**Reception guide robot for information counters**

**Who needs it and why**
- Airports, hospitals and town halls want a guide on the counter through which a remote operator can greet and direct visitors.
- It is a small figure with a moving head and two flippers, together with a touch display, on one base.
- We build it to order for single customers, so colours and details change from unit to unit.

**What it must do**
- Turn its body at least 50° and its head at least 20° to each side, nod at least 8° each way, and swing each flipper through at least 60°.
- Turn its body from one side to the other within 3 s.
- Offer a touch display of at least 14 inches.
- Let the operator see a standing visitor's face, and let both talk at once.

**Limits**
- At most 800 mm wide, 270 mm deep and 350 mm high.
- At most 10 kg without the adapter.
- Runs from a 12 V, 100 W adapter with a 5.5 x 2.5 mm barrel plug.
- Indoors, 12 hours a day, without fan noise.
- A spilt drink or dropped staples must not reach the electronics.

**Hands and safety**
- Fixed to the counter, it withstands 100 N on the head (sideways, backwards or down), 100 N on the screen, a 50 N outward pull on a flipper, and twists of 2.6 N m on the body and 0.85 N m on the head.
- A trapped finger meets no more than 20 N.
- Staff can stop all movement while the display keeps working.
- Fuses can be changed on the counter.

**Volume, cost and maker**
- 30 a year.
- Parts and labour: 3,500 euros a unit. Special tooling: 2,000 euros in all.
- The maker is a small-series workshop. Its deburring tumbler takes pieces up to 300 mm long.

**Design reasoning**

The hardest number in the brief is 100 N on the head. No motion needs anything near it, so I size the structure for hands and the motors for gestures.

First the layout. A 15.6 inch screen shows 346 x 195 mm and needs a housing 424 mm wide. Leaning back 30°, with room for a computer behind it, the housing is 210 mm deep. A figure 171 mm across the belly in front of it would make 381 mm, far over the 270 allowed. Side by side they fit a base of 727 x 238 mm, whose right end is a half circle of radius 119 round the figure. The figure's furthest corner, on its back cover, sweeps about 117 mm, so nothing passes the base's edge at any angle.

**Where the turning drive goes**

The base is 27 mm high, with 18.5 mm clear inside. The servo I want for the body is 28.5 mm across its narrow side, so it doesn't fit. With horn and pinion it needs about 45 mm upright. Raising the base by 27 mm would keep the height at 327 mm, within the limit, but would lift every push on the head by as much. The body has room to spare, so the servo rides inside it and walks a 30-tooth pinion round a fixed 60-tooth gear. The figure becomes a unit that can be built and tried on the bench.

About 1.8 kg turns; taken at 80 mm radius, that is 0.012 kg m². Reaching 60°/s in 0.2 s takes 0.06 N m. The drive gives 0.5 N m rated and 2.6 N m at stall, and leaves a reserve for cables and friction.

A slip ring would allow endless turning, which nobody asks for. Four cables go up the hollow spindle and lie in a slack loop, clamped at both ends. The cable is rated for 180° of twist a metre. With at least 335 mm free, a stop at 65° would allow 194, and even 60° would leave no reserve. So the stop catches the body at 57°, which is 57 / 0.335 = 170° a metre, and the controller turns it 52° to each side, still above the 50° asked.

**A hand on the head**

If the head sat on a servo's horn 16 mm across, 100 N nearly 100 mm higher would put some 600 N on the horn's edge. So bearings carry each turning axis, and the servos see no more of a push than what comes back through pinions and levers. The neck has two 6802 bearings 18 mm apart. The head's centre is 97.5 mm above the upper one, which therefore sees about 640 N. The stainless neck shaft, 15 mm outside and 10.5 inside, is stressed to 9,750 / 252 = 39 MPa there. The body's two 6805 bearings stand 19 mm apart, and the upper one sees about 1,050 N.

The head hangs in a bent yoke by two flanged bearings, each of which takes the side push one way. One arm, 30 mm wide and 2 mm thick, then bends alone: 100 N x 43 mm / 20 mm³ = 215 MPa. That rules out mild steel and soft aluminium sheet, so yoke, cradle and neck deck are S355. Four aluminium posts of 8 mm carry the deck down to a 3 mm floor plate, and the printed body shell stays out of this path.

The nod axis passes through the centre of the 144 mm ball, so the gap round the head stays the same while it moves. Head turn and nod use the same small servo. A 0.25 kg head, with its weight 10 mm off the axis, asks for 0.025 N m, and about 0.18 is available. Turning head and yoke, about 0.5 kg at 50 mm, up to 90°/s in 0.15 s takes 0.013 N m against 0.17.

Hard stops catch the body at 57°, the head's turn at 30° and its nod at 13°. A hard twist turns the servo back until they take it.

**Flippers close to a belly**

Each flipper weighs 60 g with its shaft and crank. Even with all of that 21 mm from the axis it needs 0.012 N m, so a third and a fourth small servo are ample. They sit on the steel deck, while the flippers run in the printed shell, and the two won't line up exactly. A flanged bush in the shell alone carries the shaft. A fork on the servo turns a crank pin that can slide in it.

A finger can still be wedged between flipper and belly. The flipper servos store a current limit equal to 0.2 N m, which is 3.4 N at the tip, 59 mm out. The wedge multiplies this; I estimate 15 N at most. The controller also lifts a flipper that has been held for 0.5 s. Inside the collar a flat ring leaves 2.2 mm round the head's ball and keeps fingers away from forks and gears.

**Making thirty**

The tooling aim excludes injection moulds for shells this large. Body, head, back cover and display housing are printed in PA12 powder and painted, with walls of 2.5 to 4.5 mm and heat-set inserts where screws come out often. The flippers are printed solid. The base cover is too long to print whole without a very large machine, so it is vacuum formed from 3 mm ABS over one tool, with 3° of draft. That is the one forming tool I spend money on.

The printed housing's length varies, so its leg screws pass through slots 2.4 mm longer than they are wide. Metal plates and brackets are laser-cut. Base plate, back panel and deck lid are too long for the tumbler, so their rims get a 0.3 mm chamfer on the router. The base plate is 2.5 mm steel, about 3.2 kg, which puts weight low. Hubs, shafts and gear blanks are turned.

Servos, bearings, screen, computer, router, audio unit, camera and sensors are bought.

**Power, sound and spills**

The power board fuses three branches at 2 A for the computer, 1 A for the screen and 5 A for the figure: 8 A, or 96 W. The motor stop switch drops a relay in the figure's branch only.

The camera looks through the belly's middle window, tilted up 25°, and sees from 4° below level to 54° above. The audio unit takes five microphones and also plays the voice, so it has the reference for cancelling the echo.

Air enters by slots under the display and leaves by vents in back and lid. A tray under the lid's vents catches staples and drains through three hollow legs and the base plate.

Round the figure's foot the base cover clears the spindle by 0.5 mm, enough to let a drink into the base. Neither part moves there, so a bead of silicone fills the gap. Closed like this, the dish would hold only about 60 ml before water stood over the spindle's flange, just under the bearings. Three turned ABS tubes with 7 mm bores therefore drain it through the base plate.

The display's rim stands 0.6 mm clear of the base cover, round a wide opening above the electronics. Nothing moves there either, so a second bead of silicone closes that gap from outside once the display is screwed down.

**Assembly and service**

The chassis is built round the spindle, with the harness threaded and clamped, then lowered into the shell. Flippers, guard and head follow, then the control board from the rear. The figure's foot goes through the base cover and is sealed there with silicone, the loaded base plate closes it from below, and the display is screwed down and sealed round its rim. Tray, lid and back panel come last.

Two thumb screws free the deck lid, and the tray lifts out above the power board's fuses. The servo fuses are behind the back cover. The body's servo and the computer's screws can only be reached with the unit off the counter; the way to the servo also cuts the silicone round the foot, and lifting the display off cuts the bead under its rim; either is then renewed. For the servo, that is the price of a front without screws.

**Check against the brief**

- Size: met, 727 x 238 x 300 mm of 800 x 270 x 350. Mass: estimated at 9 kg, to be weighed.
- Motion: met, with 52° and 25° to each side, 10° of nod each way and 75° of flipper swing, where 50, 20, 8 and 60 are asked. The body crosses its 104° in 104 / 60 + 0.2 = 1.9 s of the 3 allowed.
- Display: met, 15.6 inches for 14. Supply: met, through the specified plug. With every servo stalled, the flippers' at their limit, computer 15, USB units 5, screen 10, servos 39 and control board 7 make 76 W of 100, before converter losses. Up to 1.7 A runs through the computer's 2 A fuse; whether it carries that for 12 hours in the warm housing has to be worked out.
- Operator's view and two-way talk: to be tested.
- Twelve hours a day without a fan: there is none; temperatures and cable life are to be tested. A body pushed to its stop twists the cables by 170° a metre, within their rating of 180.
- 100 N on head and screen: to be tested, since printed parts share the load. Three M5 bolts from under the counter are needed. Loose, the unit tips at about 88 N x 94 / 228 = 36 N on the head. Bolted, 100 N backwards on the head pulls on the front bolt with about 100 N x 228 / 176 = 130 N.
- Flipper pull: to be tested at the printed boss.
- Twists: to be tested at the set screws. The teeth see about 63 MPa in the brass pinion and 34 in the acetal one.
- Finger force: at the flippers to be tested, estimate 15 N. Missed under the back cover, which sweeps 18 mm above the base: at stall the body pushes there with 2.6 N m / 0.117 m = 22 N or more. Its drive needs a torque limit too, to be set and tested before release.
- Spills and staples: missed at the figure's collar, which has an open gap of 2.2 mm into the body. It must be sealed and drained: how a seal lies on a ball that turns and nods, and where the collar's water runs off, has to be worked out, and the seal's drag on the head's servos has to be tested. Missed too at the microphones' holes: those in the base cover lead a drink onto the capsule, and at each corner of the bezel six of the seven open into the housing; and at the smile, whose slot leads onto the speaker. Waterproof acoustic membrane must be stuck behind them all, and its effect on the sound has to be tested. The back cover misses as well: its flat top meets the body with a 0.4 mm gap above the control board, and its vents are open. The gap needs a seal, the vents a hood. In the dish, at the display's rim and under the lid, to be tested.
- Motor stop: missed. It ends all driven movement, with the display still on, but the head may then sink, though the brief wants all movement stopped. A friction pad between yoke and cradle must hold 0.05 N m, twice the head's estimated 0.025; lifting the head against it then takes 0.075 of the nod servo's 0.18. The gap there is 4 mm wide, and on the servo's side screw heads stand in it; the pad's material, squeeze and wear have to be found by trial. Whether the flippers stay up by their gears alone has to be tested. Fuses: all within reach on the counter; changing the small ones on the control board is to be tested.
- Thirty a year and the cost aims: not costed, which has to be done before release; served by printed shells, a single forming tool, flat laser-cut plates and four identical small servos.

No joint has a brake, so without power the head may sink to its stop.

The model below has neither the collar's seal and drain, nor the membranes, nor the back cover's seal and hood, nor the friction pad, nor the body's torque limit. They hold up its release; the collar's seal must also be in before the temperatures are taken, since it closes the figure's widest outlet for warm air.

design.py (build123d, millimetres) builds the pieces and their assembly, and ends with product, the parts list, where each made piece names the folder of its shop programs. Its other words: bodies: what moves as one, the first standing still; joins: how the copies of a body hold; joints: a tree, each at 0 in the pose drawn; holds_by: the pair that keeps a setting, or hand, or load; loops: pins that close a linkage; couples: gears, screws, belts and cables; cables: drawn only; order: each copy with the way it comes from, and how far; show: about six seconds of the product at work; along: threaded on before the wire is fixed; yearly: how many are made in a year; spec: the ratings, loads, sizes and flows of such a product; drives: what moves each axis. Part 1 of 4:

FILE: design.py
"""Countertop guide robot: a five-axis figure and a touch display on one base."""

import functools
import math

from build123d import *


CUT, KEEP = Mode.SUBTRACT, Mode.INTERSECT
UP = (Align.CENTER, Align.CENTER, Align.MIN)
DOWN = (Align.CENTER, Align.CENTER, Align.MAX)


def sin(degrees):
    return math.sin(math.radians(degrees))


def cos(degrees):
    return math.cos(math.radians(degrees))


def ring(radius, count, start=45):
    """Places evenly spaced on a bolt circle."""
    return [(radius * cos(start + 360 * k / count), radius * sin(start + 360 * k / count)) for k in range(count)]


def grid(half_x, half_y, x=0, y=0):
    """The four corners of a rectangle."""
    return [(x + i * half_x, y + j * half_y) for j in (-1, 1) for i in (-1, 1)]


def pairs(*points):
    """Each place and its mirror image."""
    return [(side * x, y) for x, y in points for side in (-1, 1)]


def turned(points, degrees):
    return [(x * cos(degrees) - y * sin(degrees), x * sin(degrees) + y * cos(degrees)) for x, y in points]


def broken(*points):
    """A turned contour of (diameter, z); a third number chamfers that corner."""
    out = []
    for k, (d, z, *size) in enumerate(points):
        if not size:
            out.append((d, z))
            continue
        for d1, z1, *_ in (points[k - 1], points[(k + 1) % len(points)]):
            share = size[0] / math.hypot((d1 - d) / 2, z1 - z)
            out.append((d + (d1 - d) * share, z + (z1 - z) * share))
    return out


def tube(outside, bore):
    """Outside and bore of a turned piece, both listed upward, each end corner chamfered by its third number."""
    low, high = outside[0][1], outside[-1][1]
    inner_low, inner_high = (bore[0][0], bore[-1][0]) if bore else (0, 0)
    return (broken((inner_low, low), *outside, (inner_high, high))[1:-1],
            broken((outside[0][0], low), *bore, (outside[-1][0], high))[1:-1] if bore else [])


# ---- Holes for fasteners and fits
M2_CLEAR, M25_CLEAR, M3_CLEAR, M4_CLEAR = 2.2, 2.7, 3.4, 4.5
M3_WIDE, M4_WIDE = 3.6, 4.8  # where a screw meets a printed or formed piece
PITCH = {2: 0.4, 2.5: 0.45, 3: 0.5, 4: 0.7}
M3_INSERT, M4_INSERT = (4, 5), (5, 8)  # heat-set inserts: hole, length
INSERT_ROOM = 2.5  # hole below an insert
CLINCH_HOLE, M5_CLINCH_HOLE = 4.2, 6.4  # self-clinching M3 nuts and standoffs, and M5 nuts
TAPPING_PILOT = 2.3
BOSS_D, NUT_H, SET_SCREW_L, WASHER_T = 9, 2.4, 6, 0.5
RUN = 0.02  # play of a shaft or a floating ring in a reamed or bored seat
GRIP = 0.01  # interference of a bearing ring, which shoulders, a circlip and a wave washer locate
WAVE_SINK = 0.3  # a wave washer is drawn squeezed, and so far into what it presses on
PRINT_PLAY = 0.5  # across a printed seat
CUT_PLAY = 0.2  # across a laser-cut seat or slot
EDGE_BREAK = 0.3  # chamfer on the rims and vents of the large plates, where a hand meets them
SHRINK_PLAY = 2.4  # length added to the holes that meet the two ends of the printed housing
LEAD_D, LEAD_GRIP = 2.6, 2.4  # servo, speaker and camera leads, and the holes that grip them
CLIP_T, CLIP_PITCH, CLIP_LIP, CLIP_ROOT = 4, 8, 1.2, 10  # printed keyhole clips that take a lead from the side

# ---- Bought units
ROCKER_SWITCH_L = 21  # rim length, in front of the panel
ROCKER_SWITCH_W = 15  # rim width
ROCKER_SWITCH_RIM = 2  # rim thickness
ROCKER_SWITCH_CUT_L = 19.2  # cut-out length
ROCKER_SWITCH_CUT_W = 13  # cut-out width
ROCKER_SWITCH_PANEL_MIN = 0.8  # thinnest panel
ROCKER_SWITCH_PANEL_MAX = 2.5  # thickest panel
ROCKER_SWITCH_DEPTH = 12.5  # body depth behind the panel's front, without the tabs
ROCKER_SWITCH_TILT = 10  # tilt of the rocker to either side
ROCKER_SWITCH_TAB_W = 4.8  # width of the push-on tabs
ROCKER_SWITCH_TAB_L = 7.5  # length of the tabs
ROCKER_SWITCH_TABS = [[0, 0], [7, 0]]  # tabs' places, x and y
SPEAKER_BOX, SPEAKER_GASKET, SPEAKER_MOUTH = (35, 25, 7), 0.5, (28, 14)  # closed box, its self-adhesive gasket, and the opening over the diaphragm
FLANGED_BUSH_BORE = 8  # shaft diameter
FLANGED_BUSH_OD = 10  # housing bore
FLANGED_BUSH_L = 10  # length in all, flange included
FLANGED_BUSH_FLANGE = 15  # flange diameter
FLANGED_BUSH_T = 1  # flange thickness
FLANGED_BUSH_CH = 0.8  # length of the lead-in outside
WAIST_STOP_PIN, NECK_STOP_PIN, CLOCKING_PIN = (3, 24), (4, 20), (3, 10)  # slotted spring pins ISO 8752: diameter, length
CRANK_PIN = (3, 10)  # dowel ISO 2338
NOD_STANDOFF_L, NOD_STANDOFF_AF, NOD_STANDOFF_STUD, NOD_STANDOFF_DEPTH = 12, 4, 3, 6  # M2, male and female
RING_TERMINAL_HOLE = 3.2  # hole in the ring
RING_TERMINAL_B = 5.7  # ring's outer diameter
RING_TERMINAL_T = 0.75  # ring thickness
RING_TERMINAL_F = 5  # from the stud's axis to the sleeve
RING_TERMINAL_H = 10  # sleeve length
RING_TERMINAL_BARREL = 3.3  # barrel's outer diameter; its bore is BARREL - 2 T
RING_TERMINAL_BARRELL = 4.8  # barrel length
RING_TERMINAL_SLEEVE = 4.3  # sleeve diameter before crimping
HEXAGON_STANDOFF_M = 3  # thread, major diameter
HEXAGON_STANDOFF_L = 12  # length
HEXAGON_STANDOFF_AF = 5.5  # width across flats
HEXAGON_STANDOFF_DEPTH = 6.0  # thread depth from each end; half of L where it runs right through

# ---- Base
FOOT_D, FOOT_H = 12, 3.5
PLATE_T = 2.5
PLATE_TOP = FOOT_H + PLATE_T
BASE_TOP = 27
BASE_LEFT, BASE_R, BASE_CORNER = -224, 119, 20
FIG_X, FIG_Y = 384, 106  # the figure's axis
COVER_SHEET, COVER_WALL, COVER_EDGE, COVER_DRAFT = 3, 2.5, 5, 3
COVER_RIM = PLATE_TOP + 0.5  # the cover stands on its bosses, its rim clear of the plate
DISH_R, DISH_FLOOR_R, DISH_FLOOR, DISH_EDGE = 72, 45, 15, 6
DISH_HOLE = 61  # a bead of silicone fills the gap round the spindle's flange
HOLE_PITCH, HOLE_D = 6.6, 2.5  # microphone holes in cover and bezel
PATCH_X, PATCH_Y = 286, 37
PATCH_HOLES = [(PATCH_X + i * HOLE_PITCH, PATCH_Y + j * HOLE_PITCH) for i in (-1.5, -0.5, 0.5, 1.5) for j in (-1.5, -0.5, 0.5, 1.5) if abs(i * j) < 2]
WELL_W, WELL_FRONT, WELL_BACK, WELL_R = 414, 8, 204, 8  # opening under the display
COVER_BOSSES = [(x, FIG_Y + side * y) for x, y in ((-190, 106), (20, 106), (244, 100), (452, 66)) for side in (-1, 1)]
COVER_SEAT, SEAT_PLAY = BASE_TOP - COVER_WALL + 0.7, 0.1  # routed seats under the cover locate its bosses and the microphone holder
COVER_BOSS_D, COVER_BOSS_H, COVER_BOSS_HOLE = 12, COVER_SEAT - PLATE_TOP, 9
COVER_BOSS = tube([(COVER_BOSS_D, 0, 0.4), (COVER_BOSS_D, COVER_BOSS_H, 0.4)], [])
FEET = [(x, y) for x in (-180, 20, 220, 410) for y in (12, 200)]
COUNTER_BOLTS = [(-150, 60), (FIG_X, FIG_Y - 88), (FIG_X, FIG_Y + 88)]  # M5 nuts for bolts from under the counter
COUNTER_SPACER_H = FOOT_H - 0.2  # each bolt clamps the plate on a spacer, with the feet just squeezed
COUNTER_SPACER = tube([(20, 0, 0.3), (20, COUNTER_SPACER_H, 0.3)], [(6, 0, 0.3), (6, COUNTER_SPACER_H, 0.3)])
INLET_SLOTS = [(-85, 34 + 9 * k) for k in range(5)]
INLET_L, VENT_W = 90, 3
SADDLE, SADDLE_CHANNEL, SADDLE_HOLES = (36, 8, 9), (18, 3.6), pairs((13.5, 0))  # they squeeze the four 4 mm cables of the harness
BASE_SADDLE_X, DECK_SADDLE_AT = 180, (-31, 31)  # one in the opening under the display, one under the neck deck
BASE_SADDLE_SCREWS = [(BASE_SADDLE_X, FIG_Y + along) for along, _ in SADDLE_HOLES]
DECK_SADDLE_SCREWS = [(DECK_SADDLE_AT[0] + along, DECK_SADDLE_AT[1]) for along, _ in SADDLE_HOLES]
# Between spindle and deck the harness lies slack inside the frame posts, once round the front of the figure's axis
SERVICE_LOOP = [(0, 0, 72), (9, 8, 91), (33, 11, 90), (53, -16, 68), (44, -34, 65), (12, -35, 73), (-34, -30, 68), (-48, -29, 79), (-50, -28, 105), (-47, -20, 116)]
MIC_D, MIC_H = 8, 4
HOLDER_D, HOLDER_H, HOLDER_WALL = 32, 4, 2

# ---- Display: u across the face, v up it
LEAN = 30
FACE_Z = 25
FACE = Plane(origin=(0, 0, FACE_Z), x_dir=(1, 0, 0), z_dir=(0, -cos(LEAN), sin(LEAN)))
HOUSING_W, FACE_L, SLAB_T, HOUSING_WALL = 424, 283, 39, 3
BACK_Y, REAR_Y, DECK_TOP = 106, 210, 56
TOP_R, PLAN_R, EDGE_R, BACK_EDGE_R, SHADOW = 16, 12, 3, 2, 1.2
HOUSING_RIM = BASE_TOP + 0.6  # the housing stands on its legs, its rim clear of the cover; a bead of silicone fills the gap
WINDOW_W, WINDOW_H, WINDOW_V = 346, 195, 142
MARK_U, MARK_V = 193, 119  # corner holes of the bezel, from the window's middle
BEZEL_MICS = grid(MARK_U, MARK_V, 0, WINDOW_V)
BEZEL_HOLES = [(i * (MARK_U - a * HOLE_PITCH), WINDOW_V + j * (MARK_V - b * HOLE_PITCH)) for i in (-1, 1) for j in (-1, 1) for a in range(4) for b in range(4) if a * b == 0]
SCREEN_W, SCREEN_H, SCREEN_T, SCREEN_PLAY = 362, 217, 12, 0.8
GASKET_T, GASKET_GAP = 1.5, 1  # foam, free and squeezed
SCREEN_BACK = HOUSING_WALL + GASKET_GAP + SCREEN_T
BRACKET_U, BRACKET_SPAN, BRACKET_W, BRACKET_T = 120, 232, 24, 2
BRACKET_SCREWS = grid(BRACKET_U, BRACKET_SPAN / 2, 0, WINDOW_V)
LEG_X, LEG_D = 198, 12
PANEL_T, PANEL_GAP, PANEL_LEDGE, PANEL_R = 2, 0.5, 6, 6
LID_Z = DECK_TOP - 1 - PANEL_T  # the lid lies a little below the deck's rounded rim
LEG_TOPS = {55: 48, 125: LID_Z, 195: LID_Z}
FRONT_LEGS = pairs((BRACKET_U, 16))  # under the lower bracket bosses: they take the screen's weight and a touch down to the base plate
LEGS = pairs(*[(LEG_X, y) for y in LEG_TOPS]) + FRONT_LEGS
SILL_V, SILL_T, SILL_DEPTH = WINDOW_V - SCREEN_H / 2 - SCREEN_PLAY, 3, 11  # rib from wall to wall under the screen's lower edge
SCREEN_SWING = 6.5  # swung back so far about its upper edge, the screen slides past the front legs
BACK_W, BACK_H, BACK_V = 320, 110, 217
BACK_SCREWS = grid(152, 47)
BACK_VENTS = [(x, 10 * k) for x in (-80, 0, 80) for k in range(4)]
LID_W, LID_D, LID_Y, LID_GAP = 412, 94, 158, 0.8
LID_KNOBS = pairs((LEG_X, 195 - LID_Y))
KNOB_D, KNOB_H, KNOB_COLLAR = 12, 5, 1
TONGUE_X, TONGUE_W, TONGUE_TIP = 120, 30, BACK_Y - HOUSING_WALL - 1  # the lid's two tongues hook under the housing's back wall
LID_TILT = 4  # lifted so far, the lid slides out over the rim
NOTCH_W, NOTCH_IN, NOTCH_DOWN = 24, 13, 7  # closed pocket for a fingertip under the lid's rear edge
VENT_L = 60
LID_VENTS = [(x, y - LID_Y) for x in (-142, -71, 0, 71, 142) for y in (150, 160, 170, 180, 190)]
TRAY_W, TRAY_D, TRAY_Y, TRAY_Z, TRAY_R, TRAY_WALL = 376, 55, 167, 46.5, 4, 1.5  # it lies under all the lid's vents
TRAY_RIM, TRAY_WEIR = 4.5, 3  # air passes over the rim; the ends are lower, so that a flood spills beyond the electrics
DRAIN_LEG, DRAIN_SPIGOT, DRAIN_BORE = 13, (10, 4), 7  # the tray's three hollow legs plug into the base plate and drain through it
END_DRAINS, MIDDLE_DRAIN = pairs((179, 152)), (40, 175)  # the middle leg leaves room for the computer's plugs
DRAINS = [*END_DRAINS, MIDDLE_DRAIN]
DISH_DRAINS = [(FIG_X + x, FIG_Y + y) for x, y in ring(39, 3, 0)]  # tubes from the dish's floor through the base plate
DISH_DRAIN_SEAT = DISH_FLOOR - COVER_WALL - PLATE_TOP
DISH_DRAIN_TOP = DISH_DRAIN_SEAT + COVER_WALL - 0.5  # a little below the dish's floor
DISH_DRAIN = tube([(DRAIN_SPIGOT[0], -DRAIN_SPIGOT[1], 0.5), (DRAIN_SPIGOT[0], 0.5), (DRAIN_LEG, 0.5), (DRAIN_LEG, DISH_DRAIN_SEAT), (DRAIN_SPIGOT[0], DISH_DRAIN_SEAT), (DRAIN_SPIGOT[0], DISH_DRAIN_TOP, 0.3)],
                  [(DRAIN_BORE, -DRAIN_SPIGOT[1], 0.3), (DRAIN_BORE, DISH_DRAIN_TOP, 0.3)])
TRAY_PIPS, TRAY_PIP_D, TRAY_PIP_GAP = grid(106.5, 18, 0, TRAY_Y), 5, 0.2  # between the vents: by them the lid keeps the tray down
PORT_X, PORT_Z, PORT_W, PORT_H = 110, 41, 112, 21
PORT = Plane(origin=(PORT_X, REAR_Y, PORT_Z), x_dir=(-1, 0, 0), z_dir=(0, 1, 0))
PORT_SCREWS = pairs((50, 0))
PORT_SOCKET, PORT_SWITCHES = (30, 0), [(2, 0), (-27, 0)]
PORT_OPENING = (86, 17)
SOCKET_NECK, SOCKET_FLATS = 12, 11

# ---- Electronics on the base plate
COMPUTER_AT, COMPUTER_SIZE, VESA = (-90, 140), (150, 104, 38), 75
ROUTER_AT, ROUTER_SIZE = (40, 70), (80, 54, 20)
AUDIO_AT, AUDIO_SIZE = (140, 56), (64, 36, 14)
BOX_SCREWS = pairs((22, 0))
BOARD_T, BOARD_HOLE = 1.6, 3.2
POWER_AT, POWER_SIZE, POWER_POST = (105, 146), (100, 62), 10
POWER_HOLES = grid(45, 26)
INLET_FUSE_AT, FUSE_HOLDER_HOLE = (-22.5, 10.5), 2.7
SWITCH_PLUG_AT, SWITCH_PLUG_PITCH = (-5.5, 23), 5.7  # Mega-Fit 76829-0102, two pins: it and the inlet's Mini-Fit Jr. don't take each other's plugs
SWITCH_PLUG_PEG, SWITCH_PEG_HOLE = (-5.6, -3.5), 1.8  # its polarising peg, from the middle of the pins
GROUND_AT, SOCKET_PITCH = (36, 188), 13

# ---- Figure: x and y from its axis, z from the floor
BODY_ROWS = [(22, 22), (26, 40), (39, 62), (56, 75.5), (76, 83), (98, 85.5), (126, 82), (150, 74), (166, 71.5), (188, 77), (206, 81.5), (222, 83), (246, 80)]  # z, radius
BODY_WALL, COLLAR_WALL, WAIST_Z = 3, 4.5, 166
RIM_Z, RIM_TILT, RIM_ROUND = 214.5, 17.5, 1.6
BODY_HOLE = 63
BELLY_Z, BELLY_D, BELLY_GAP = 104, 80, 0.4
BELLY_SEAT, BELLY_LEDGE, BELLY_OPENING = 68, 2.5, 60
BELLY_SCREWS, SENSOR_SCREWS = ring(35, 4), ring(21, 4)
LENS_D, LENS_T, LENS_SINK, LENS_PITCH = 16.5, 1, 0.4, 22  # flat windows, their rims flush with the belly
LENS_BACK, LENS_BORE = LENS_SINK + LENS_T, 10
LENSES = [(0, 0), *ring(LENS_PITCH, 4, 0)]
CAMERA_W, SENSOR_W, SENSOR_T = 14, 12, 7
CAMERA_LENS, CAMERA_GAP, CAMERA_BORE = (8, 7), 2.2, 12  # its barrel, how far that ends behind the clear window, and the opening of the black mask between them
CAMERA_TILT = 25  # with its wide lens it sees from 4 degrees below level to 54 above: a face at the screen lies at about 40
HOOD_D, HOOD_H, HOOD_HOLE, HOOD_PITCH = 9, 1.5, 3, 4  # a distance sensor's rubber hood lies on its window and parts emitter from receiver
SENSOR_PLATE_D, SENSOR_PLATE_T, SENSOR_PAD, CAMERA_PAD, SENSOR_LEAD, CAMERA_LEAD = 58, 2.5, 9.5, 4, 7, 9
SIDE_CLIP_R, SIDE_CLIP_Z, SENSOR_BUNDLE = 75, 92, 4  # clips that keep the belly's leads along the wall
LIGHT_Z, LIGHT_ANGLES = 162, (-14.4, -4.8, 4.8, 14.4)
PIPE_D = 4
PIPE_L, PIPE_FLANGE, PIPE_HOLE = 6.5, (7, 1.5), 4.4
LIGHT_PIPE = tube([(PIPE_FLANGE[0], 0), (PIPE_FLANGE[0], PIPE_FLANGE[1]), (PIPE_D, PIPE_FLANGE[1]), (PIPE_D, PIPE_L, 0.2)], [])
PACK_W, PACK_H, PACK_Z, PACK_Y, PACK_R, PACK_WALL = 112, 116, 103, 104, 8, 2.5
PACK_SCREWS, PACK_PAD_Y = grid(42, 42, 0, PACK_Z), 78
HATCH_W, HATCH_H, HATCH_NECK_W, HATCH_TOP = 94, 70, 44, 156  # round the control board, and up to the yoke's set screw
PACK_VENTS = [(0, z) for z in (140, 146, 152)]
CONTROL_SIZE, CONTROL_Z, CONTROL_Y, CONTROL_HOLES = (76, 66), 104, 74, grid(33, 28)  # on lugs in the hatch, sockets to the rear
LUG_DEPTH, LUG_REACH = 9, 7
GAP_X, HATCH_CLIP_Y, HATCH_CLIP_Z = 43, 65, 108.5  # leads pass beside the board, those of the head in a clip
HEAD_Z, HEAD_R, HEAD_WALL = 228, 72, 2.5
HEAD_OPENING, HEAD_DEPTH = 90, 55
GUARD_Z, GUARD_T, GUARD_D, GUARD_GAP = 180, 2, 139, 2.2  # a ring deep in the collar shuts fingers out of the linkages; the head's ball turns in it
GUARD_BORE = 2 * math.sqrt((HEAD_R + GUARD_GAP) ** 2 - (HEAD_Z - GUARD_Z - GUARD_T) ** 2)
GUARD_BOSSES, GUARD_BOSS = ring(65.5, 5, 90), (7, 11)  # diameter, height
GUARD_SCREWS = [(x, y) for x, y in GUARD_BOSSES if y > -HEAD_R / 2]  # none at the front, where the collar is low
EYE_D, EYE_T, EYE_SIDE, EYE_UP = 23.5, 2.4, 26, 25
SMILE_UP, SMILE_W, SMILE_SAG, SMILE_SLOT = 9, 25, 6, 2.2  # an open slot
SPEAKER_SEAT, SPEAKER_CHAMBER = 66, 0.8  # close behind the smile: the air between them resonates above 5 kHz
HOOK_W, HOOK_T, HOOK_BARB, HOOK_LEAD, SPEAKER_RIB = 8, 1.2, 0.5, 2.2, (6, 1.5, 4)
FLIPPER_SIDE, FLIPPER_Z, FLIPPER_R = 59, 149, 92
FLIPPER_L, FLIPPER_W, FLIPPER_T, FLIPPER_TAPER, FLIPPER_ROOT, FLIPPER_ROLL = 76, 36, 18, 0.19, 17, 26
FLIPPER_DROOP = {1: 45, -1: 25}  # left and right, below level
FLIPPER_SWING = (-30, 45)  # the controller's range, below level; at the stop beyond it a flipper is still 3.5 off the belly
BUSH_R, BUSH_BOSS = 66, 22  # seat of the bush that carries a flipper in the shell
PIN_RECESS_D, PIN_RECESS_R = 14, 73  # clearance hole round a flipper's shaft

# ---- Bus servos: the origin is on the output axis, in the case's front face
BIG_SERVO = dict(case=(46.5, 28.5, 34), nose=11.25, horn=(20.5, 2), pilot=8, circle=16, screw=2.5, thread=7, holes=grid(20, 11, 12))
SMALL_SERVO = dict(case=(34, 20, 23), nose=9.5, horn=(16, 3), pilot=6, circle=12, screw=2, thread=5, holes=grid(15, 8, 7.5))
HORN_PILOT_H, HORN_PLAY, HORN_ROOT = 1.5, 0.8, 2.5
BIG_HORN_HOLES, SMALL_HORN_HOLES = ring(BIG_SERVO["circle"] / 2, 4), ring(SMALL_SERVO["circle"] / 2, 4)

# ---- Body turn
MODULE, BACKLASH = 0.8, 0.06
WAIST_SETTING, NECK_SETTING = 1, 0.4  # travel of each servo on its screws, to set the mesh
WAIST_TEETH, WAIST_PINION_TEETH, NECK_TEETH = 60, 30, 40
WAIST_CENTRES, NECK_CENTRES = MODULE * (WAIST_TEETH + WAIST_PINION_TEETH) / 2, MODULE * NECK_TEETH
WAIST_BEARING, NECK_BEARING, NOD_BEARING = (25, 37, 7), (15, 24, 5), (5, 13, 4)  # 6805, 6802, F695
SPINDLE_LINER, NECK_LINER = (16, 14, 52), (10, 8, 81)  # tubes that keep the cables off the metal: outside (+-0.1), bore, length
SPINDLE_BORE, SHAFT_BORE, YOKE_HUB_BORE = SPINDLE_LINER[0] + 0.3, NECK_LINER[0] + 0.5, NECK_LINER[0] + 0.3  # glued in spindle and yoke hub, loose in the neck shaft
SPINDLE_PILOT, SPINDLE_FLANGE_H, SPINDLE_SEAT_D, SPINDLE_TOP = 40, 16, 22, 65
SPINDLE_GROOVE = (23.9, 44, 1.3)  # DIN 471 25 x 1.2: diameter, from, width
SPINDLE = tube([(SPINDLE_PILOT, -2, 0.5), (SPINDLE_PILOT, 0), (60, 0, 0.5), (60, SPINDLE_FLANGE_H, 1), (28.5, SPINDLE_FLANGE_H), (28.5, 18), (25 + GRIP, 18), (25 + GRIP, 50, 0.5), (SPINDLE_SEAT_D - RUN, 50), (SPINDLE_SEAT_D - RUN, SPINDLE_TOP, 0.5)],
               [(34, -2, 0.5), (34, 6), (SPINDLE_BORE, 15), (SPINDLE_BORE, SPINDLE_TOP, 0.8)])
SPINDLE_SCREWS, SPINDLE_THREAD = ring(25, 4), 8.5
SPINDLE_FLAT, SPINDLE_FLAT_FROM = 10.2, 56
DUCT_W, DUCT_H = 18, 6
STOP_R, STOP_W, STOP_DEPTH, STOP_ANGLE = 23, 4.2, 3.8, 55.5  # with the pin's play in the slot, the body stops at 57
STOP_PIN_TOP = 26  # the pin's foot clocks the spindle in a notch of the base plate
HUB_Z, HUB_FLANGE, HUB_PILOT, HUB_SEATS = 23, (21, 27), 44, (8, 18.3)
HUB = tube([(54, 0, 0.5), (54, HUB_FLANGE[0]), (68, HUB_FLANGE[0], 0.5), (68, HUB_FLANGE[1]), (HUB_PILOT, HUB_FLANGE[1]), (HUB_PILOT, 29.5, 0.5)],
           [(37 - GRIP, 0, 0.5), (37 - GRIP, HUB_SEATS[0]), (34, HUB_SEATS[0]), (34, HUB_SEATS[1]), (37 + RUN, HUB_SEATS[1]), (37 + RUN, 29.5, 0.5)])
HUB_SCREWS, HUB_PIN = ring(30, 4), (0, -30)
WAIST_BEARINGS_Z, WAIST_WAVE, WAIST_WAVE_FREE = (24, 43), (36.6, 33, 0.5), 2.9  # wave washer: outside, bore, sheet; its free height
WAIST_WAVE_GAP = WAIST_BEARINGS_Z[1] - HUB_Z - HUB_SEATS[1]
WAIST_SPACER_H = WAIST_BEARINGS_Z[1] - WAIST_BEARINGS_Z[0] - WAIST_BEARING[2]
WAIST_SPACER = tube([(28.5, 0, 0.2), (28.5, WAIST_SPACER_H, 0.2)], [(25.1, 0, 0.2), (25.1, WAIST_SPACER_H, 0.2)])
FLOOR_Z, FLOOR_T, FLOOR_R = HUB_Z + HUB_FLANGE[1], 3, 60
FLOOR_TOP = FLOOR_Z + FLOOR_T
SHELL_SCREWS, SHELL_SEAT_Z = ring(48, 4), 40
WAIST_GEAR_Z, WAIST_FACE, WAIST_SET = 56, 6, 10
WAIST_GEAR = tube([(MODULE * (WAIST_TEETH + 2), 0), (MODULE * (WAIST_TEETH + 2), WAIST_FACE), (34, WAIST_FACE), (34, 14, 0.5)], [(SPINDLE_SEAT_D, 0, 0.5), (SPINDLE_SEAT_D, 14, 0.5)])
PINION_H = 9
WAIST_PINION = tube([(MODULE * (WAIST_PINION_TEETH + 2), 0), (MODULE * (WAIST_PINION_TEETH + 2), WAIST_FACE), (21, WAIST_FACE), (21, PINION_H, 0.3)], [(8, 0, 0.3), (8, PINION_H, 0.3)])
SHEET_T, BEND_R, TAB_CORNER = 2, 3, 3  # all brackets in the figure
STANDOFFS = [(-20, 35), (-18, 49), (42, 24)]
SERVO_PLATE_Z, SERVO_PLATE_X, SERVO_PLATE_Y = FLOOR_TOP + HEXAGON_STANDOFF_L, (-26, 47), 18.5
POST_D, POST_H, POST_THREAD, POSTS = 8, 75, 7, pairs((22, -48), (52, 12))
POST = tube([(POST_D, 0, 0.4), (POST_D, POST_H, 0.4)], [])

# ---- Head turn
DECK_Z, DECK_R = FLOOR_TOP + POST_H, 60
ARM_TAB_R, ARM_TAB_SPAN, ARM_TAB_TOP = 51, (-14, 29), 162
LIGHT_TAB_R, LIGHT_TAB_SPAN, LIGHT_TAB_TOP = 52.5, (-14, 14), 158
LIGHT_POST, LIGHT_SCREW_X, LIGHT_SCREW_Z = 5, 9, 152
LIGHT_BOARD, LIGHT_BOARD_Z = (48, 24), 159
NECK_Z, NECK_PILOT, NECK_FLANGE, NECK_SEATS = 109, 30, (13, 19), (7.2, 19)
NECK_HOUSING = tube([(NECK_PILOT, 0, 0.5), (NECK_PILOT, NECK_FLANGE[0]), (43, NECK_FLANGE[0], 0.5), (43, NECK_FLANGE[1]), (NECK_PILOT, NECK_FLANGE[1]), (NECK_PILOT, 24.5, 0.5)],
                    [(24 + RUN, 0, 0.4), (24 + RUN, NECK_SEATS[0]), (21.5, NECK_SEATS[0]), (21.5, NECK_SEATS[1]), (24 - GRIP, NECK_SEATS[1]), (24 - GRIP, 24.5, 0.4)])
NECK_SCREWS = ring(18.25, 3, 90)
NECK_BEARINGS_Z, NECK_WAVE, NECK_WAVE_FREE = (110, 128), (23.6, 20.5, 0.3), 2
NECK_WAVE_GAP = NECK_Z + NECK_SEATS[0] - NECK_BEARINGS_Z[0] - NECK_BEARING[2]
NECK_SPACER_H = NECK_BEARINGS_Z[1] - NECK_BEARINGS_Z[0] - NECK_BEARING[2]
NECK_SPACER = tube([(17.6, 0, 0.2), (17.6, NECK_SPACER_H, 0.2)], [(15.1, 0, 0.2), (15.1, NECK_SPACER_H, 0.2)])
SHAFT_Z, SHAFT_L, SHAFT_COLLAR, SHAFT_FLAT = 107, 53, (26, 28), 6.8
SHAFT_FLAT_SPAN = (33, 46.5)  # it ends in a shoulder, which keeps the head on by its set screw
SHAFT_GROOVE = (14.3, 1.9, 1.1)  # DIN 471 15 x 1
NECK_SHAFT = tube([(15 + GRIP, 0, 0.4), (15 + GRIP, SHAFT_COLLAR[0]), (17.6, SHAFT_COLLAR[0]), (17.6, SHAFT_COLLAR[1]), (15 - RUN, SHAFT_COLLAR[1]), (15 - RUN, SHAFT_L, 0.4)], [(SHAFT_BORE, 0, 0.6), (SHAFT_BORE, SHAFT_L, 0.6)])
NECK_GEAR_Z, NECK_FACE, NECK_GEAR_H, NECK_SET = SHAFT_Z + SHAFT_COLLAR[1], 5, 11, 8
NECK_GEAR = tube([(MODULE * (NECK_TEETH + 2), 0), (MODULE * (NECK_TEETH + 2), NECK_FACE), (26, NECK_FACE), (26, NECK_GEAR_H, 0.4)], [(15, 0, 0.4), (15, NECK_GEAR_H, 0.4)])
NECK_PINION = tube([(17, 0, 0.3), (17, PINION_H - NECK_FACE), (MODULE * (NECK_TEETH + 2), PINION_H - NECK_FACE), (MODULE * (NECK_TEETH + 2), PINION_H)], [(6, 0, 0.3), (6, PINION_H, 0.3)])
HALF_TOOTH = 180 / NECK_TEETH
NECK_STOP_R, NECK_STOP_ANGLE, STOP_POST_H, STOP_POST_THREAD = 26, 30, 30, 9.5  # a pin in the yoke hub meets two posts
STOP_POST_ANGLE = NECK_STOP_ANGLE + math.degrees(math.asin((NECK_STOP_PIN[0] + POST_D) / 2 / NECK_STOP_R))
STOP_POSTS = pairs((NECK_STOP_R * sin(STOP_POST_ANGLE), NECK_STOP_R * cos(STOP_POST_ANGLE)))
STOP_POST = tube([(POST_D, 0, 0.4), (POST_D, STOP_POST_H, 0.4)], [])

# ---- Head nod
YOKE_HUB_Z, YOKE_HUB_FLANGE, YOKE_PILOT, YOKE_SET, YOKE_STOP = NECK_GEAR_Z + NECK_GEAR_H, (32, 38), 14, 5, 11
YOKE_HUB_H = YOKE_HUB_FLANGE[1] + 1.8
YOKE_HUB = tube([(26, 0, 0.5), (26, YOKE_HUB_FLANGE[0]), (38, YOKE_HUB_FLANGE[0], 0.5), (38, YOKE_HUB_FLANGE[1]), (YOKE_PILOT, YOKE_HUB_FLANGE[1]), (YOKE_PILOT, YOKE_HUB_H, 0.3)],
                [(15, 0, 0.5), (15, 14.5), (YOKE_HUB_BORE, 17), (YOKE_HUB_BORE, YOKE_HUB_H, 0.6)])
YOKE_SCREWS, YOKE_PIN = ring(15, 4), (-15, 0)
GROMMET_D, GROMMET_L, GROMMET_PITCH = 8.2, 8, 3.8  # it grips the head's two leads in the top of the neck liner
YOKE_X, YOKE_W, YOKE_DROP, YOKE_TOP = 26, 30, HEAD_Z - YOKE_HUB_Z - YOKE_HUB_FLANGE[1], 14
FINGER_W, FINGER_REACH, NOD_STOP_ANGLE = 20, 43, 13  # the yoke's two fingers meet lugs in the head
LUG_W, LUG_H, LUG_Y, LUG_Z = 12, 12, 47, FINGER_REACH * sin(NOD_STOP_ANGLE) - (YOKE_DROP - SHEET_T) * cos(NOD_STOP_ANGLE)
HEAD_CLIP_Z = LUG_Z + LUG_H + 5  # on the front lug, for the speaker's lead
CRADLE_X, CRADLE_W, CRADLE_TOP, CRADLE_END, CRADLE_WINGS, CRADLE_PEG = 32, 24, 32, 12, (44, 62), 8
CRADLE_SCREWS = grid(15, 25)
# The cradle hangs in two flanged bearings, each of which takes the side push one way, on its washer.
# Each pin is clamped square on the yoke between its collar and a large washer under the nut.
NOD_FLANGE, PIN_PILOT, NOD_FLOAT, NOD_RELIEF = (15, 1), 1.8, 0.25, 0.75
PIN_COLLAR, NUT_WASHER = (10, 1.5), (9, 0.8)  # diameter, thickness; the washer is ISO 7093 M3
PIN_L = CRADLE_X + NOD_FLANGE[1] + NOD_FLOAT - YOKE_X
PIN_SHOULDER = PIN_L - NOD_FLOAT - NOD_BEARING[2] - NOD_RELIEF
NOD_PIN = tube([(5 - RUN, -PIN_PILOT, 0.3), (5 - RUN, 0), (PIN_COLLAR[0], 0, 0.2), (*PIN_COLLAR, 0.2), (6.4, PIN_COLLAR[1]), (6.4, PIN_SHOULDER), (5 - RUN, PIN_SHOULDER), (5 - RUN, PIN_L, 0.3)],
               [(3.2, -PIN_PILOT), (3.2, PIN_L)])
# The servo only turns it, by an arm that floats in a slot of the cradle.
NOD_SERVO_X = YOKE_X - SHEET_T - NOD_STANDOFF_L
ARM_HUB_D, NOD_ARM_W, NOD_ARM_L, NOD_ARM_FLOAT = 16.4, 5.5, 36, 1.5
NOD_SLOT, NOD_SLOT_X = (SHEET_T + 2 * NOD_ARM_FLOAT, NOD_ARM_W + CUT_PLAY), NOD_SERVO_X + SMALL_SERVO["horn"][1] + SHEET_T / 2

# ---- Flipper drive
# The bush in the shell alone carries the shaft, between its shoulder and its crank. A screw through the crank's hub goes into a cross hole of the shaft:
# it draws flat onto flat, which hold 6 N m without play, and its shank locks the shaft against a pull.
# A fork on the servo's horn turns the crank's pin, which slides in it when shell and deck are out of line; the crank's tail meets two lugs in the shell.
HORN_R = ARM_TAB_R + SMALL_SERVO["horn"][1]
FORK_ANGLE, FORK_W, FORK_L, FORK_ROOT = 36, 9.2, 21, 14.5  # it points so far above the rear while the flipper is level
CRANK_T, CRANK_HUB, CRANK_W, CRANK_ARM, CRANK_TAIL, CRANK_OFFSET = 5, 15, 7, 18, 22, 36  # the offset lies between pin and screw
CRANK_SEAT, CRANK_SCREW_HOLE = 8, 3.2  # the face under the screw's head, from the axis
CRANK_PIN_AT = turned([(0, CRANK_ARM)], -CRANK_OFFSET)[0]
SCREW_SLANT = 90 - FORK_ANGLE - CRANK_OFFSET
ARM_FLOAT = 0.1  # at each end of the bush
CRANK_R = BUSH_R - FLANGED_BUSH_T - ARM_FLOAT - CRANK_T
ARM_SHAFT_D, ARM_SHAFT_L, ARM_JOURNAL_D, ARM_JOURNAL_L = 10, 35, FLANGED_BUSH_BORE - 0.05, CRANK_T + FLANGED_BUSH_L + 2 * ARM_FLOAT
ARM_SEAT_FLAT, ARM_NOSE, ARM_TANG_L, ARM_TANG_FLAT = 2.8, 1, 11, 3.5  # the nose stands past the crank, as a wall for the cross hole
ARM_SHAFT = tube([(ARM_JOURNAL_D, -ARM_NOSE, 0.4), (ARM_JOURNAL_D, ARM_JOURNAL_L), (ARM_SHAFT_D, ARM_JOURNAL_L, 0.2), (ARM_SHAFT_D, ARM_SHAFT_L, 0.4)], [])
FLIPPER_STOPS = (FLIPPER_SWING[0] - 2, FLIPPER_SWING[1] + 2)
STOP_LUG, STOP_LUG_AT, STOP_LUG_R = 8, 13, 61  # each lug's size, its arm and its inner face


# ======== Sketches and frames that several pieces use
def circles(d, points=((0, 0),), plane=Plane.XY):
    with BuildSketch(plane) as sketch:
        with Locations(*points):
            Circle(d / 2)
    return sketch.sketch


def rounded(w, h, r, points=((0, 0),), plane=Plane.XY):
    with BuildSketch(plane) as sketch:
        with Locations(*points):
            RectangleRounded(w, h, r) if r else Rectangle(w, h)
    return sketch.sketch


def slots(length, width, points, plane=Plane.XY, turn=0):
    with BuildSketch(plane) as sketch:
        with Locations(*points):
            SlotOverall(length, width, rotation=turn)
    return sketch.sketch


def arc_slot(radius, width, middle, half):
    with BuildSketch() as sketch:
        with BuildLine(mode=Mode.PRIVATE) as path:
            CenterArc((0, 0), radius, middle - half, 2 * half)
        SlotArc(path.edge(), width)
    return sketch.sketch


def d_section(d, flat, plane=Plane.XY):
    with BuildSketch(plane) as sketch:
        Circle(d / 2)
        with Locations((0, flat)):
            Rectangle(d, d, align=(Align.CENTER, Align.MIN), mode=CUT)
    return sketch.sketch


def lead_clip(plane, d, count=1):
    """A lug that is rooted toward -y, with a keyhole for each lead that opens toward +y."""
    with BuildSketch(plane) as sketch:
        with Locations((0, d / 2 + CLIP_LIP)):
            Rectangle(count * CLIP_PITCH, CLIP_ROOT + d / 2, align=(Align.CENTER, Align.MAX))
        with GridLocations(CLIP_PITCH, 0, count, 1):
            Circle(d / 2, mode=CUT)
            Rectangle(0.75 * d, d + CLIP_LIP, align=(Align.CENTER, Align.MIN), mode=CUT)
    return sketch.sketch


def section(contours):
    """The half section of a turned piece."""
    outside, bore = contours
    back = bore[::-1] or [(0, outside[-1][1]), (0, outside[0][1])]
    with BuildSketch(Plane.XZ) as sketch:
        with BuildLine():
            Polyline(*[(d / 2, z) for d, z in outside + back], close=True)
        make_face()
    return sketch.sketch


def groove(size, outside):
    d, start, width = size
    return section(([(outside + 1, start), (outside + 1, start + width)], [(d, start), (d, start + width)]))


def gear_outline(teeth, z):
    """Involute teeth of 20 degrees, the first on +x."""
    pitch = MODULE * teeth / 2
    base, tip, root = pitch * cos(20), pitch + MODULE, pitch - 1.25 * MODULE
    involute = lambda r: math.sqrt(max(r / base, 1) ** 2 - 1) - math.acos(min(base / r, 1))
    half = lambda r: (math.pi * MODULE / 2 - BACKLASH) / (2 * pitch) + involute(pitch) - involute(r)
    at = lambda r, k, side: (r * math.cos(2 * math.pi * k / teeth + side * half(r)), r * math.sin(2 * math.pi * k / teeth + side * half(r)))
    edges = []
    for k in range(teeth):
        edges += [Edge.make_three_point_arc(at(root, k, -1), at(pitch, k, -1), at(tip, k, -1)),
                  Edge.make_three_point_arc(at(tip, k, -1), at(tip, k, 0), at(tip, k, 1)),
                  Edge.make_three_point_arc(at(tip, k, 1), at(pitch, k, 1), at(root, k, 1)),
                  Edge.make_line(at(root, k, 1), at(root, k + 1, -1))]
    return Pos(0, 0, z) * Face(Wire(edges))


def gear_body(contours):
    """A gear blank's section, stopping under the teeth."""
    outside, bore = contours
    tip = max(d for d, _ in outside)
    return section(([(min(d, tip - 4.5 * MODULE - 0.4), z) for d, z in outside], bore))


def facing(angle, radius, z):
    """A plane that faces outward, so many degrees from the figure's front toward +x; its y is up."""
    return Plane(origin=(radius * sin(angle), -radius * cos(angle), z), x_dir=(cos(angle), sin(angle), 0), z_dir=(sin(angle), -cos(angle), 0))


def on_head(side, up, radius):
    way = Vector(cos(up) * sin(side), -cos(up) * cos(side), sin(up))
    return Plane(origin=way * radius, x_dir=(cos(side), sin(side), 0), z_dir=way)


def front(y, z=0):
    """An upright plane at y that faces the visitor."""
    return Plane(origin=(0, y, z), x_dir=(1, 0, 0), z_dir=(0, -1, 0))


def across(x):
    """An upright plane at x that faces +x; its x points down."""
    return Plane(origin=(x, 0, 0), x_dir=(0, 0, -1), z_dir=(1, 0, 0))


def level(z):
    return Plane.XY.offset(z)


def moved(points, by):
    return [(x + by[0], y + by[1]) for x, y in points]


def handled_edges(plate, outer_face):
    """A flat plate's rim on both faces, and its vents on the outer one (0 below, -1 above)."""
    faces = plate.faces().filter_by(Plane.XY).sort_by(Axis.Z)
    vents = [wire for wire in faces[outer_face].inner_wires() if wire.bounding_box().size.X > VENT_L - 1]
    return [edge for wire in (faces[0].outer_wire(), faces[-1].outer_wire(), *vents) for edge in wire.edges()]


# ======== Base
def base_outline(inset=0):
    with BuildSketch() as sketch:
        with BuildLine():
            r, left = BASE_R - inset, BASE_LEFT + inset
            Polyline((FIG_X, FIG_Y + r), (left, FIG_Y + r), (left, FIG_Y - r), (FIG_X, FIG_Y - r))
            ThreePointArc((FIG_X, FIG_Y - r), (FIG_X + r, FIG_Y), (FIG_X, FIG_Y + r))
        make_face()
        fillet(sketch.vertices().group_by(Axis.X)[0], BASE_CORNER - inset)
    return sketch.sketch


def make_base_plate():
    drain = DRAIN_SPIGOT[0] + 2 * PRINT_PLAY
    with BuildPart() as plate:
        extrude(base_outline(), amount=PLATE_T)
        for d, points in ((SPINDLE_PILOT + 0.3, [(FIG_X, FIG_Y)]), (M5_CLINCH_HOLE, COUNTER_BOLTS), (CLINCH_HOLE, moved(POWER_HOLES, POWER_AT) + [GROUND_AT]),
                          (drain, [MIDDLE_DRAIN, *DISH_DRAINS]), (M4_CLEAR, moved(SPINDLE_SCREWS, (FIG_X, FIG_Y)) + grid(VESA / 2, VESA / 2, *COMPUTER_AT)),
                          (M3_WIDE, COVER_BOSSES + BASE_SADDLE_SCREWS + moved(BOX_SCREWS, ROUTER_AT) + moved(BOX_SCREWS, AUDIO_AT))):
            extrude(circles(d, points), amount=PLATE_T, mode=CUT)
        extrude(slots(M4_WIDE + SHRINK_PLAY, M4_WIDE, LEGS), amount=PLATE_T, mode=CUT)
        extrude(slots(drain + SHRINK_PLAY / 2, drain, END_DRAINS), amount=PLATE_T, mode=CUT)
        extrude(slots(3 * M3_WIDE, M3_WIDE, [(FIG_X, FIG_Y - STOP_R + M3_WIDE)], turn=90), amount=PLATE_T, mode=CUT)  # notch for the stop pin
        extrude(slots(INLET_L, VENT_W, INLET_SLOTS), amount=PLATE_T, mode=CUT)
        chamfer(handled_edges(plate, 0), EDGE_BREAK)
    return plate.part


def make_counter_spacer():
    with BuildPart() as spacer:
        revolve(section(COUNTER_SPACER), Axis.Z)
    return spacer.part


def cover_form(inset, bottom):
    """The cover's outer face as a solid, or, set in by the wall, the face that lies on the forming tool."""
    top, slope = BASE_TOP - inset, math.tan(math.radians(COVER_DRAFT))
    wide, deep = DISH_R - DISH_FLOOR_R, BASE_TOP - DISH_FLOOR
    bowl = (wide**2 + deep**2) / (2 * deep)
    with BuildPart() as form:
        extrude(Pos(0, 0, bottom) * base_outline(inset + (bottom - PLATE_TOP) * slope), amount=top - bottom, taper=COVER_DRAFT)
        fillet(form.faces().sort_by(Axis.Z)[-1].edges(), COVER_EDGE - inset)
        with BuildSketch(front(FIG_Y)):
            with BuildLine():
                arc = CenterArc((FIG_X + DISH_FLOOR_R, DISH_FLOOR + bowl), bowl + inset, -90, 70)
                Polyline(arc @ 1, (FIG_X, (arc @ 1).Y), (FIG_X, DISH_FLOOR - inset), arc @ 0)
            make_face()
        revolve(axis=Axis((FIG_X, FIG_Y, 0), (0, 0, 1)), mode=CUT)
        fillet(form.faces().sort_by(Axis.Z)[-1].inner_wires()[0].edges(), DISH_EDGE - inset)
    return form.part


def display_well():
    return rounded(WELL_W, WELL_BACK - WELL_FRONT, WELL_R, [(0, (WELL_FRONT + WELL_BACK) / 2)])


def make_base_cover():
    with BuildPart() as cover:
        add(cover_form(0, COVER_RIM))
        add(cover_form(COVER_WALL, PLATE_TOP - 2), mode=CUT)
        for opening in (display_well(), circles(DRAIN_SPIGOT[0] + SEAT_PLAY, DISH_DRAINS), circles(DISH_HOLE, [(FIG_X, FIG_Y)]), circles(HOLE_D, PATCH_HOLES)):
            extrude(opening, amount=BASE_TOP + 1, mode=CUT)
        for d, points in ((COVER_BOSS_D, COVER_BOSSES), (HOLDER_D, [(PATCH_X, PATCH_Y)])):
            extrude(circles(d + SEAT_PLAY, points, level(COVER_SEAT)), amount=-1, mode=CUT)
    return cover.part


def make_cover_boss():
    with BuildPart() as boss:
        revolve(section(COVER_BOSS), Axis.Z)
        extrude(circles(M3_INSERT[0]), amount=COVER_BOSS_HOLE, mode=CUT)
    return boss.part


def make_dish_drain():
    with BuildPart() as drain:
        revolve(section(DISH_DRAIN), Axis.Z)
    return drain.part


def make_microphone_holder():
    with BuildPart() as holder:
        Cylinder(HOLDER_D / 2, HOLDER_H, align=DOWN)
        Cylinder(MIC_D / 2 + HOLDER_WALL, HOLDER_H + MIC_H, align=DOWN)
        Cylinder(HOLDER_D / 2 - HOLDER_WALL, HOLDER_H - HOLDER_WALL, align=DOWN, mode=CUT)
        Cylinder(MIC_D / 2 - 1, HOLDER_H, align=DOWN, mode=CUT)
        extrude(circles(MIC_D + 0.1, plane=level(-HOLDER_H)), amount=-MIC_H, mode=CUT)
    return holder.part


def make_harness_saddle():
    with BuildPart() as saddle:
        extrude(rounded(*SADDLE[:2], 2), amount=SADDLE[2])
        extrude(rounded(SADDLE_CHANNEL[0], 2 * SADDLE_CHANNEL[1], 1.5, plane=Plane.XZ), amount=SADDLE[1], both=True, mode=CUT)
        extrude(circles(TAPPING_PILOT, SADDLE_HOLES), amount=SADDLE[2], mode=CUT)
    return saddle.part


# ======== Display
def housing_form(inset, bottom):
    """The housing as a solid, or, set in by the wall, the room inside it."""
    on_slab = lambda v, depth: (v * sin(LEAN) + depth * cos(LEAN), FACE_Z + v * cos(LEAN) - depth * sin(LEAN))
    top, depth, back, rear, deck = FACE_L - inset, SLAB_T - inset, BACK_Y - inset, REAR_Y - inset, DECK_TOP - inset
    toe = on_slab((bottom - FACE_Z + inset * sin(LEAN)) / cos(LEAN), inset)
    knee = on_slab((back - depth * cos(LEAN)) / sin(LEAN), depth)
    with BuildPart() as form:
        with BuildSketch(Plane.YZ):
            Polygon(toe, (rear, bottom), (rear, deck), (back, deck), knee, on_slab(top, depth), on_slab(top, inset), align=None)
        extrude(amount=HOUSING_W / 2 - inset, both=True)
        fillet(form.edges().filter_by(Axis((0, 0, 0), FACE.z_dir)), TOP_R - inset)
        extrude(rounded(HOUSING_W - 2 * inset, REAR_Y - 2 * inset, PLAN_R - inset, [(0, REAR_Y / 2)]), amount=FACE_L, mode=KEEP)
        if not inset:
            face = form.faces().filter_by(FACE).sort_by(SortBy.AREA)[-1]
            fillet([e for e in face.edges() if e.center().Z > BASE_TOP + 2 * PLAN_R], EDGE_R)
            behind = [e for e in form.edges() if e.center().Z > DECK_TOP - 0.01 and FACE.to_local_coords(e.center()).Z < 0.01 - SLAB_T]
            fillet([e for e in behind if abs(e.center().X) > 1 or e.center().Y > BACK_Y + 1], BACK_EDGE_R)
    return form.part

def make_display_housing():
    inner, back, lid = FACE.offset(-HOUSING_WALL), FACE.offset(-SLAB_T), level(LID_Z)
    back_screws, lid_front = moved(BACK_SCREWS, (0, BACK_V)), LID_Y - LID_D / 2
    with BuildPart() as front_legs:  # they end in the bezel and the sill
        extrude(circles(LEG_D, FRONT_LEGS, level(PLATE_TOP)), amount=DECK_TOP)
        extrude(rounded(HOUSING_W, 2 * SILL_V - SILL_T, 0, plane=FACE.offset(-HOUSING_WALL / 2)), amount=-SLAB_T, mode=KEEP)
    with BuildPart() as housing:
        add(housing_form(0, HOUSING_RIM))
        add(housing_form(HOUSING_WALL, BASE_TOP - 1), mode=CUT)
        with BuildSketch(level(BASE_TOP)):  # shadow gap above the base
            with Locations((0, REAR_Y / 2)):
                Rectangle(HOUSING_W + 2, REAR_Y + 2)
                RectangleRounded(HOUSING_W - 2 * SHADOW, REAR_Y - 2 * SHADOW, PLAN_R - SHADOW, mode=CUT)
        extrude(amount=SHADOW, mode=CUT)
        extrude(rounded(WINDOW_W, WINDOW_H, 0.5, [(0, WINDOW_V)], FACE), amount=-HOUSING_WALL, mode=CUT)
        extrude(circles(HOLE_D, BEZEL_HOLES, FACE), amount=-HOUSING_WALL, mode=CUT)
        # Seats of the microphones, and bosses and lugs round the screen
        extrude(circles(MIC_D + 2.4, BEZEL_MICS, inner), amount=-MIC_H)
        extrude(circles(MIC_D + 0.1, BEZEL_MICS, inner), amount=-MIC_H, mode=CUT)
        extrude(circles(BOSS_D + 1, BRACKET_SCREWS, inner), amount=HOUSING_WALL - SCREEN_BACK)
        extrude(rounded(HOUSING_W - HOUSING_WALL, SILL_T, 0, [(0, SILL_V - SILL_T / 2)], inner), amount=-SILL_DEPTH)
        add(front_legs.part)
        extrude(circles(M3_INSERT[0], BRACKET_SCREWS, FACE.offset(-SCREEN_BACK)), amount=M3_INSERT[1] + INSERT_ROOM, mode=CUT)
        extrude(rounded(3, 30, 0, grid(SCREEN_W / 2 + SCREEN_PLAY + 1.5, 70, 0, WINDOW_V), inner), amount=-8)
        extrude(rounded(30, 3, 0, pairs((60, WINDOW_V + SCREEN_H / 2 + SCREEN_PLAY + 1.5)), inner), amount=-8)
        # Legs that stand on the base plate
        for y, top in LEG_TOPS.items():
            extrude(circles(LEG_D, pairs((LEG_X, y)), level(PLATE_TOP)), amount=top - PLATE_TOP)
            extrude(rounded(HOUSING_W / 2 - 2 - LEG_X, 4, 0, pairs(((HOUSING_W / 2 - 2 + LEG_X) / 2, y)), level(HOUSING_RIM)), amount=top - HOUSING_RIM)
        extrude(circles(M4_INSERT[0], LEGS, level(PLATE_TOP)), amount=M4_INSERT[1] + INSERT_ROOM, mode=CUT)
        # Seat of the back panel
        extrude(rounded(BACK_W + 6, BACK_H + 6, PANEL_R + 3, [(0, BACK_V)], back.offset(PANEL_T)), amount=2.5)
        extrude(rounded(BACK_W - 2 * PANEL_LEDGE, BACK_H - 2 * PANEL_LEDGE, 16, [(0, BACK_V)], back), amount=6, mode=CUT)
        extrude(circles(BOSS_D + 1, back_screws, back.offset(PANEL_T)), amount=7)
        extrude(rounded(BACK_W + 2 * PANEL_GAP, BACK_H + 2 * PANEL_GAP, PANEL_R + PANEL_GAP, [(0, BACK_V)], back), amount=PANEL_T, mode=CUT)
        extrude(circles(M3_INSERT[0], back_screws, back), amount=10, mode=CUT)
        # Seat of the deck lid
        extrude(rounded(LID_W + 8, LID_D + 6, PLAN_R - 2, [(0, LID_Y)], lid), amount=-2.5)
        extrude(rounded(2 * LEG_X - LEG_D - 4, LID_D - 2 * PANEL_LEDGE, PANEL_R, [(0, LID_Y)], lid), amount=-2.5, mode=CUT)
        extrude(rounded(LID_W + 2 * LID_GAP, LID_D + 2 * LID_GAP, PANEL_R + LID_GAP, [(0, LID_Y)], lid), amount=DECK_TOP - LID_Z, mode=CUT)
        extrude(circles(M3_INSERT[0], moved(LID_KNOBS, (0, LID_Y)), lid), amount=-M3_INSERT[1] - INSERT_ROOM, mode=CUT)
        # Slots for the lid's tongues, and the pocket for a finger
        for start, high in ((TONGUE_TIP, PANEL_T + PRINT_PLAY), (BACK_Y, DECK_TOP - LID_Z)):
            extrude(rounded(TONGUE_W + SHRINK_PLAY, lid_front - start, 0, pairs((TONGUE_X, (lid_front + start) / 2)), lid), amount=high, mode=CUT)
        extrude(rounded(NOTCH_W + 5, NOTCH_IN + 1.5, 0, [(0, REAR_Y - NOTCH_IN / 2 - 1.75)], lid), amount=-NOTCH_DOWN - 2.5)
        extrude(rounded(NOTCH_W, 4 * NOTCH_DOWN, 4, plane=front(REAR_Y, LID_Z + NOTCH_DOWN)), amount=NOTCH_IN, mode=CUT)
        # Opening for the port plate
        extrude(circles(BOSS_D, PORT_SCREWS, PORT.offset(-1)), amount=-9)
        extrude(circles(M3_INSERT[0], PORT_SCREWS, PORT), amount=-M3_INSERT[1] - INSERT_ROOM, mode=CUT)
        extrude(rounded(*PORT_OPENING, 1, plane=PORT), amount=-HOUSING_WALL - 1, mode=CUT)
    return housing.part


def make_screen_gasket():
    with BuildPart() as gasket:
        extrude(rounded(SCREEN_W, SCREEN_H, 2), amount=GASKET_T)
        extrude(rounded(WINDOW_W + 1, WINDOW_H + 1, 1), amount=GASKET_T, mode=CUT)
    return gasket.part


def make_screen_bracket():
    with BuildPart() as bracket:
        extrude(rounded(BRACKET_W, BRACKET_SPAN + 12, 5), amount=BRACKET_T)
        extrude(circles(M3_WIDE, [(0, -BRACKET_SPAN / 2), (0, BRACKET_SPAN / 2)]), amount=BRACKET_T, mode=CUT)
    return bracket.part


def make_back_panel():
    with BuildPart() as panel:
        extrude(rounded(BACK_W, BACK_H, PANEL_R), amount=PANEL_T)
        extrude(circles(M3_WIDE, BACK_SCREWS), amount=PANEL_T, mode=CUT)
        extrude(slots(VENT_L, VENT_W, BACK_VENTS), amount=PANEL_T, mode=CUT)
        chamfer(handled_edges(panel, -1), EDGE_BREAK)
    return panel.part


def make_deck_lid():
    with BuildPart() as lid:
        extrude(rounded(LID_W, LID_D, PANEL_R), amount=PANEL_T)
        extrude(rounded(TONGUE_W, LID_Y - TONGUE_TIP, 2, pairs((TONGUE_X, (TONGUE_TIP - LID_Y) / 2))), amount=PANEL_T)
        extrude(slots(M3_WIDE + SHRINK_PLAY, M3_WIDE, LID_KNOBS), amount=PANEL_T, mode=CUT)
        extrude(slots(VENT_L, VENT_W, LID_VENTS), amount=PANEL_T, mode=CUT)
        chamfer(handled_edges(lid, -1), EDGE_BREAK)
    return lid.part


def make_drip_tray():
    """What falls through the lid's vents stays in it, or runs down its legs. It lifts out by hand once the lid is off."""
    middle, inside = [(0, TRAY_Y)], (TRAY_W - 2 * TRAY_WALL, TRAY_D - 2 * TRAY_WALL, TRAY_R - TRAY_WALL)
    with BuildPart() as tray:
        extrude(rounded(TRAY_W, TRAY_D, TRAY_R, middle, level(TRAY_Z)), amount=TRAY_RIM)
        extrude(circles(DRAIN_LEG, DRAINS, level(TRAY_Z)), amount=PLATE_TOP - TRAY_Z)
        extrude(circles(DRAIN_SPIGOT[0], DRAINS, level(PLATE_TOP)), amount=-DRAIN_SPIGOT[1])
        chamfer(tray.edges().group_by(Axis.Z)[0], 0.5)
        extrude(rounded(*inside, middle, level(TRAY_Z + TRAY_WALL)), amount=TRAY_RIM, mode=CUT)
        extrude(rounded(TRAY_W + 2, TRAY_D - 3 * TRAY_R, 0, middle, level(TRAY_Z + TRAY_WEIR)), amount=TRAY_RIM, mode=CUT)
        extrude(circles(DRAIN_BORE, DRAINS), amount=LID_Z, mode=CUT)
        extrude(circles(TRAY_PIP_D, TRAY_PIPS, level(TRAY_Z)), amount=LID_Z - TRAY_PIP_GAP - TRAY_Z)
    return tray.part


def make_port_plate():
    with BuildPart() as plate:
        extrude(rounded(PORT_W, PORT_H, 3), amount=PANEL_T)
        extrude(circles(M3_WIDE, PORT_SCREWS), amount=PANEL_T, mode=CUT)
        extrude(rounded(ROCKER_SWITCH_CUT_L + 0.2, ROCKER_SWITCH_CUT_W, 0, PORT_SWITCHES), amount=PANEL_T, mode=CUT)
        with BuildSketch():
            with Locations(PORT_SOCKET):
                Circle(SOCKET_NECK / 2 + 0.15)
                Rectangle(2 * SOCKET_NECK, SOCKET_FLATS + 0.3, mode=KEEP)
        extrude(amount=PANEL_T, mode=CUT)
    return plate.part


def bare_board(size, holes):
    with BuildPart() as board:
        extrude(rounded(*size, 2), amount=BOARD_T)
        extrude(circles(BOARD_HOLE, holes), amount=BOARD_T, mode=CUT)
    return board.part
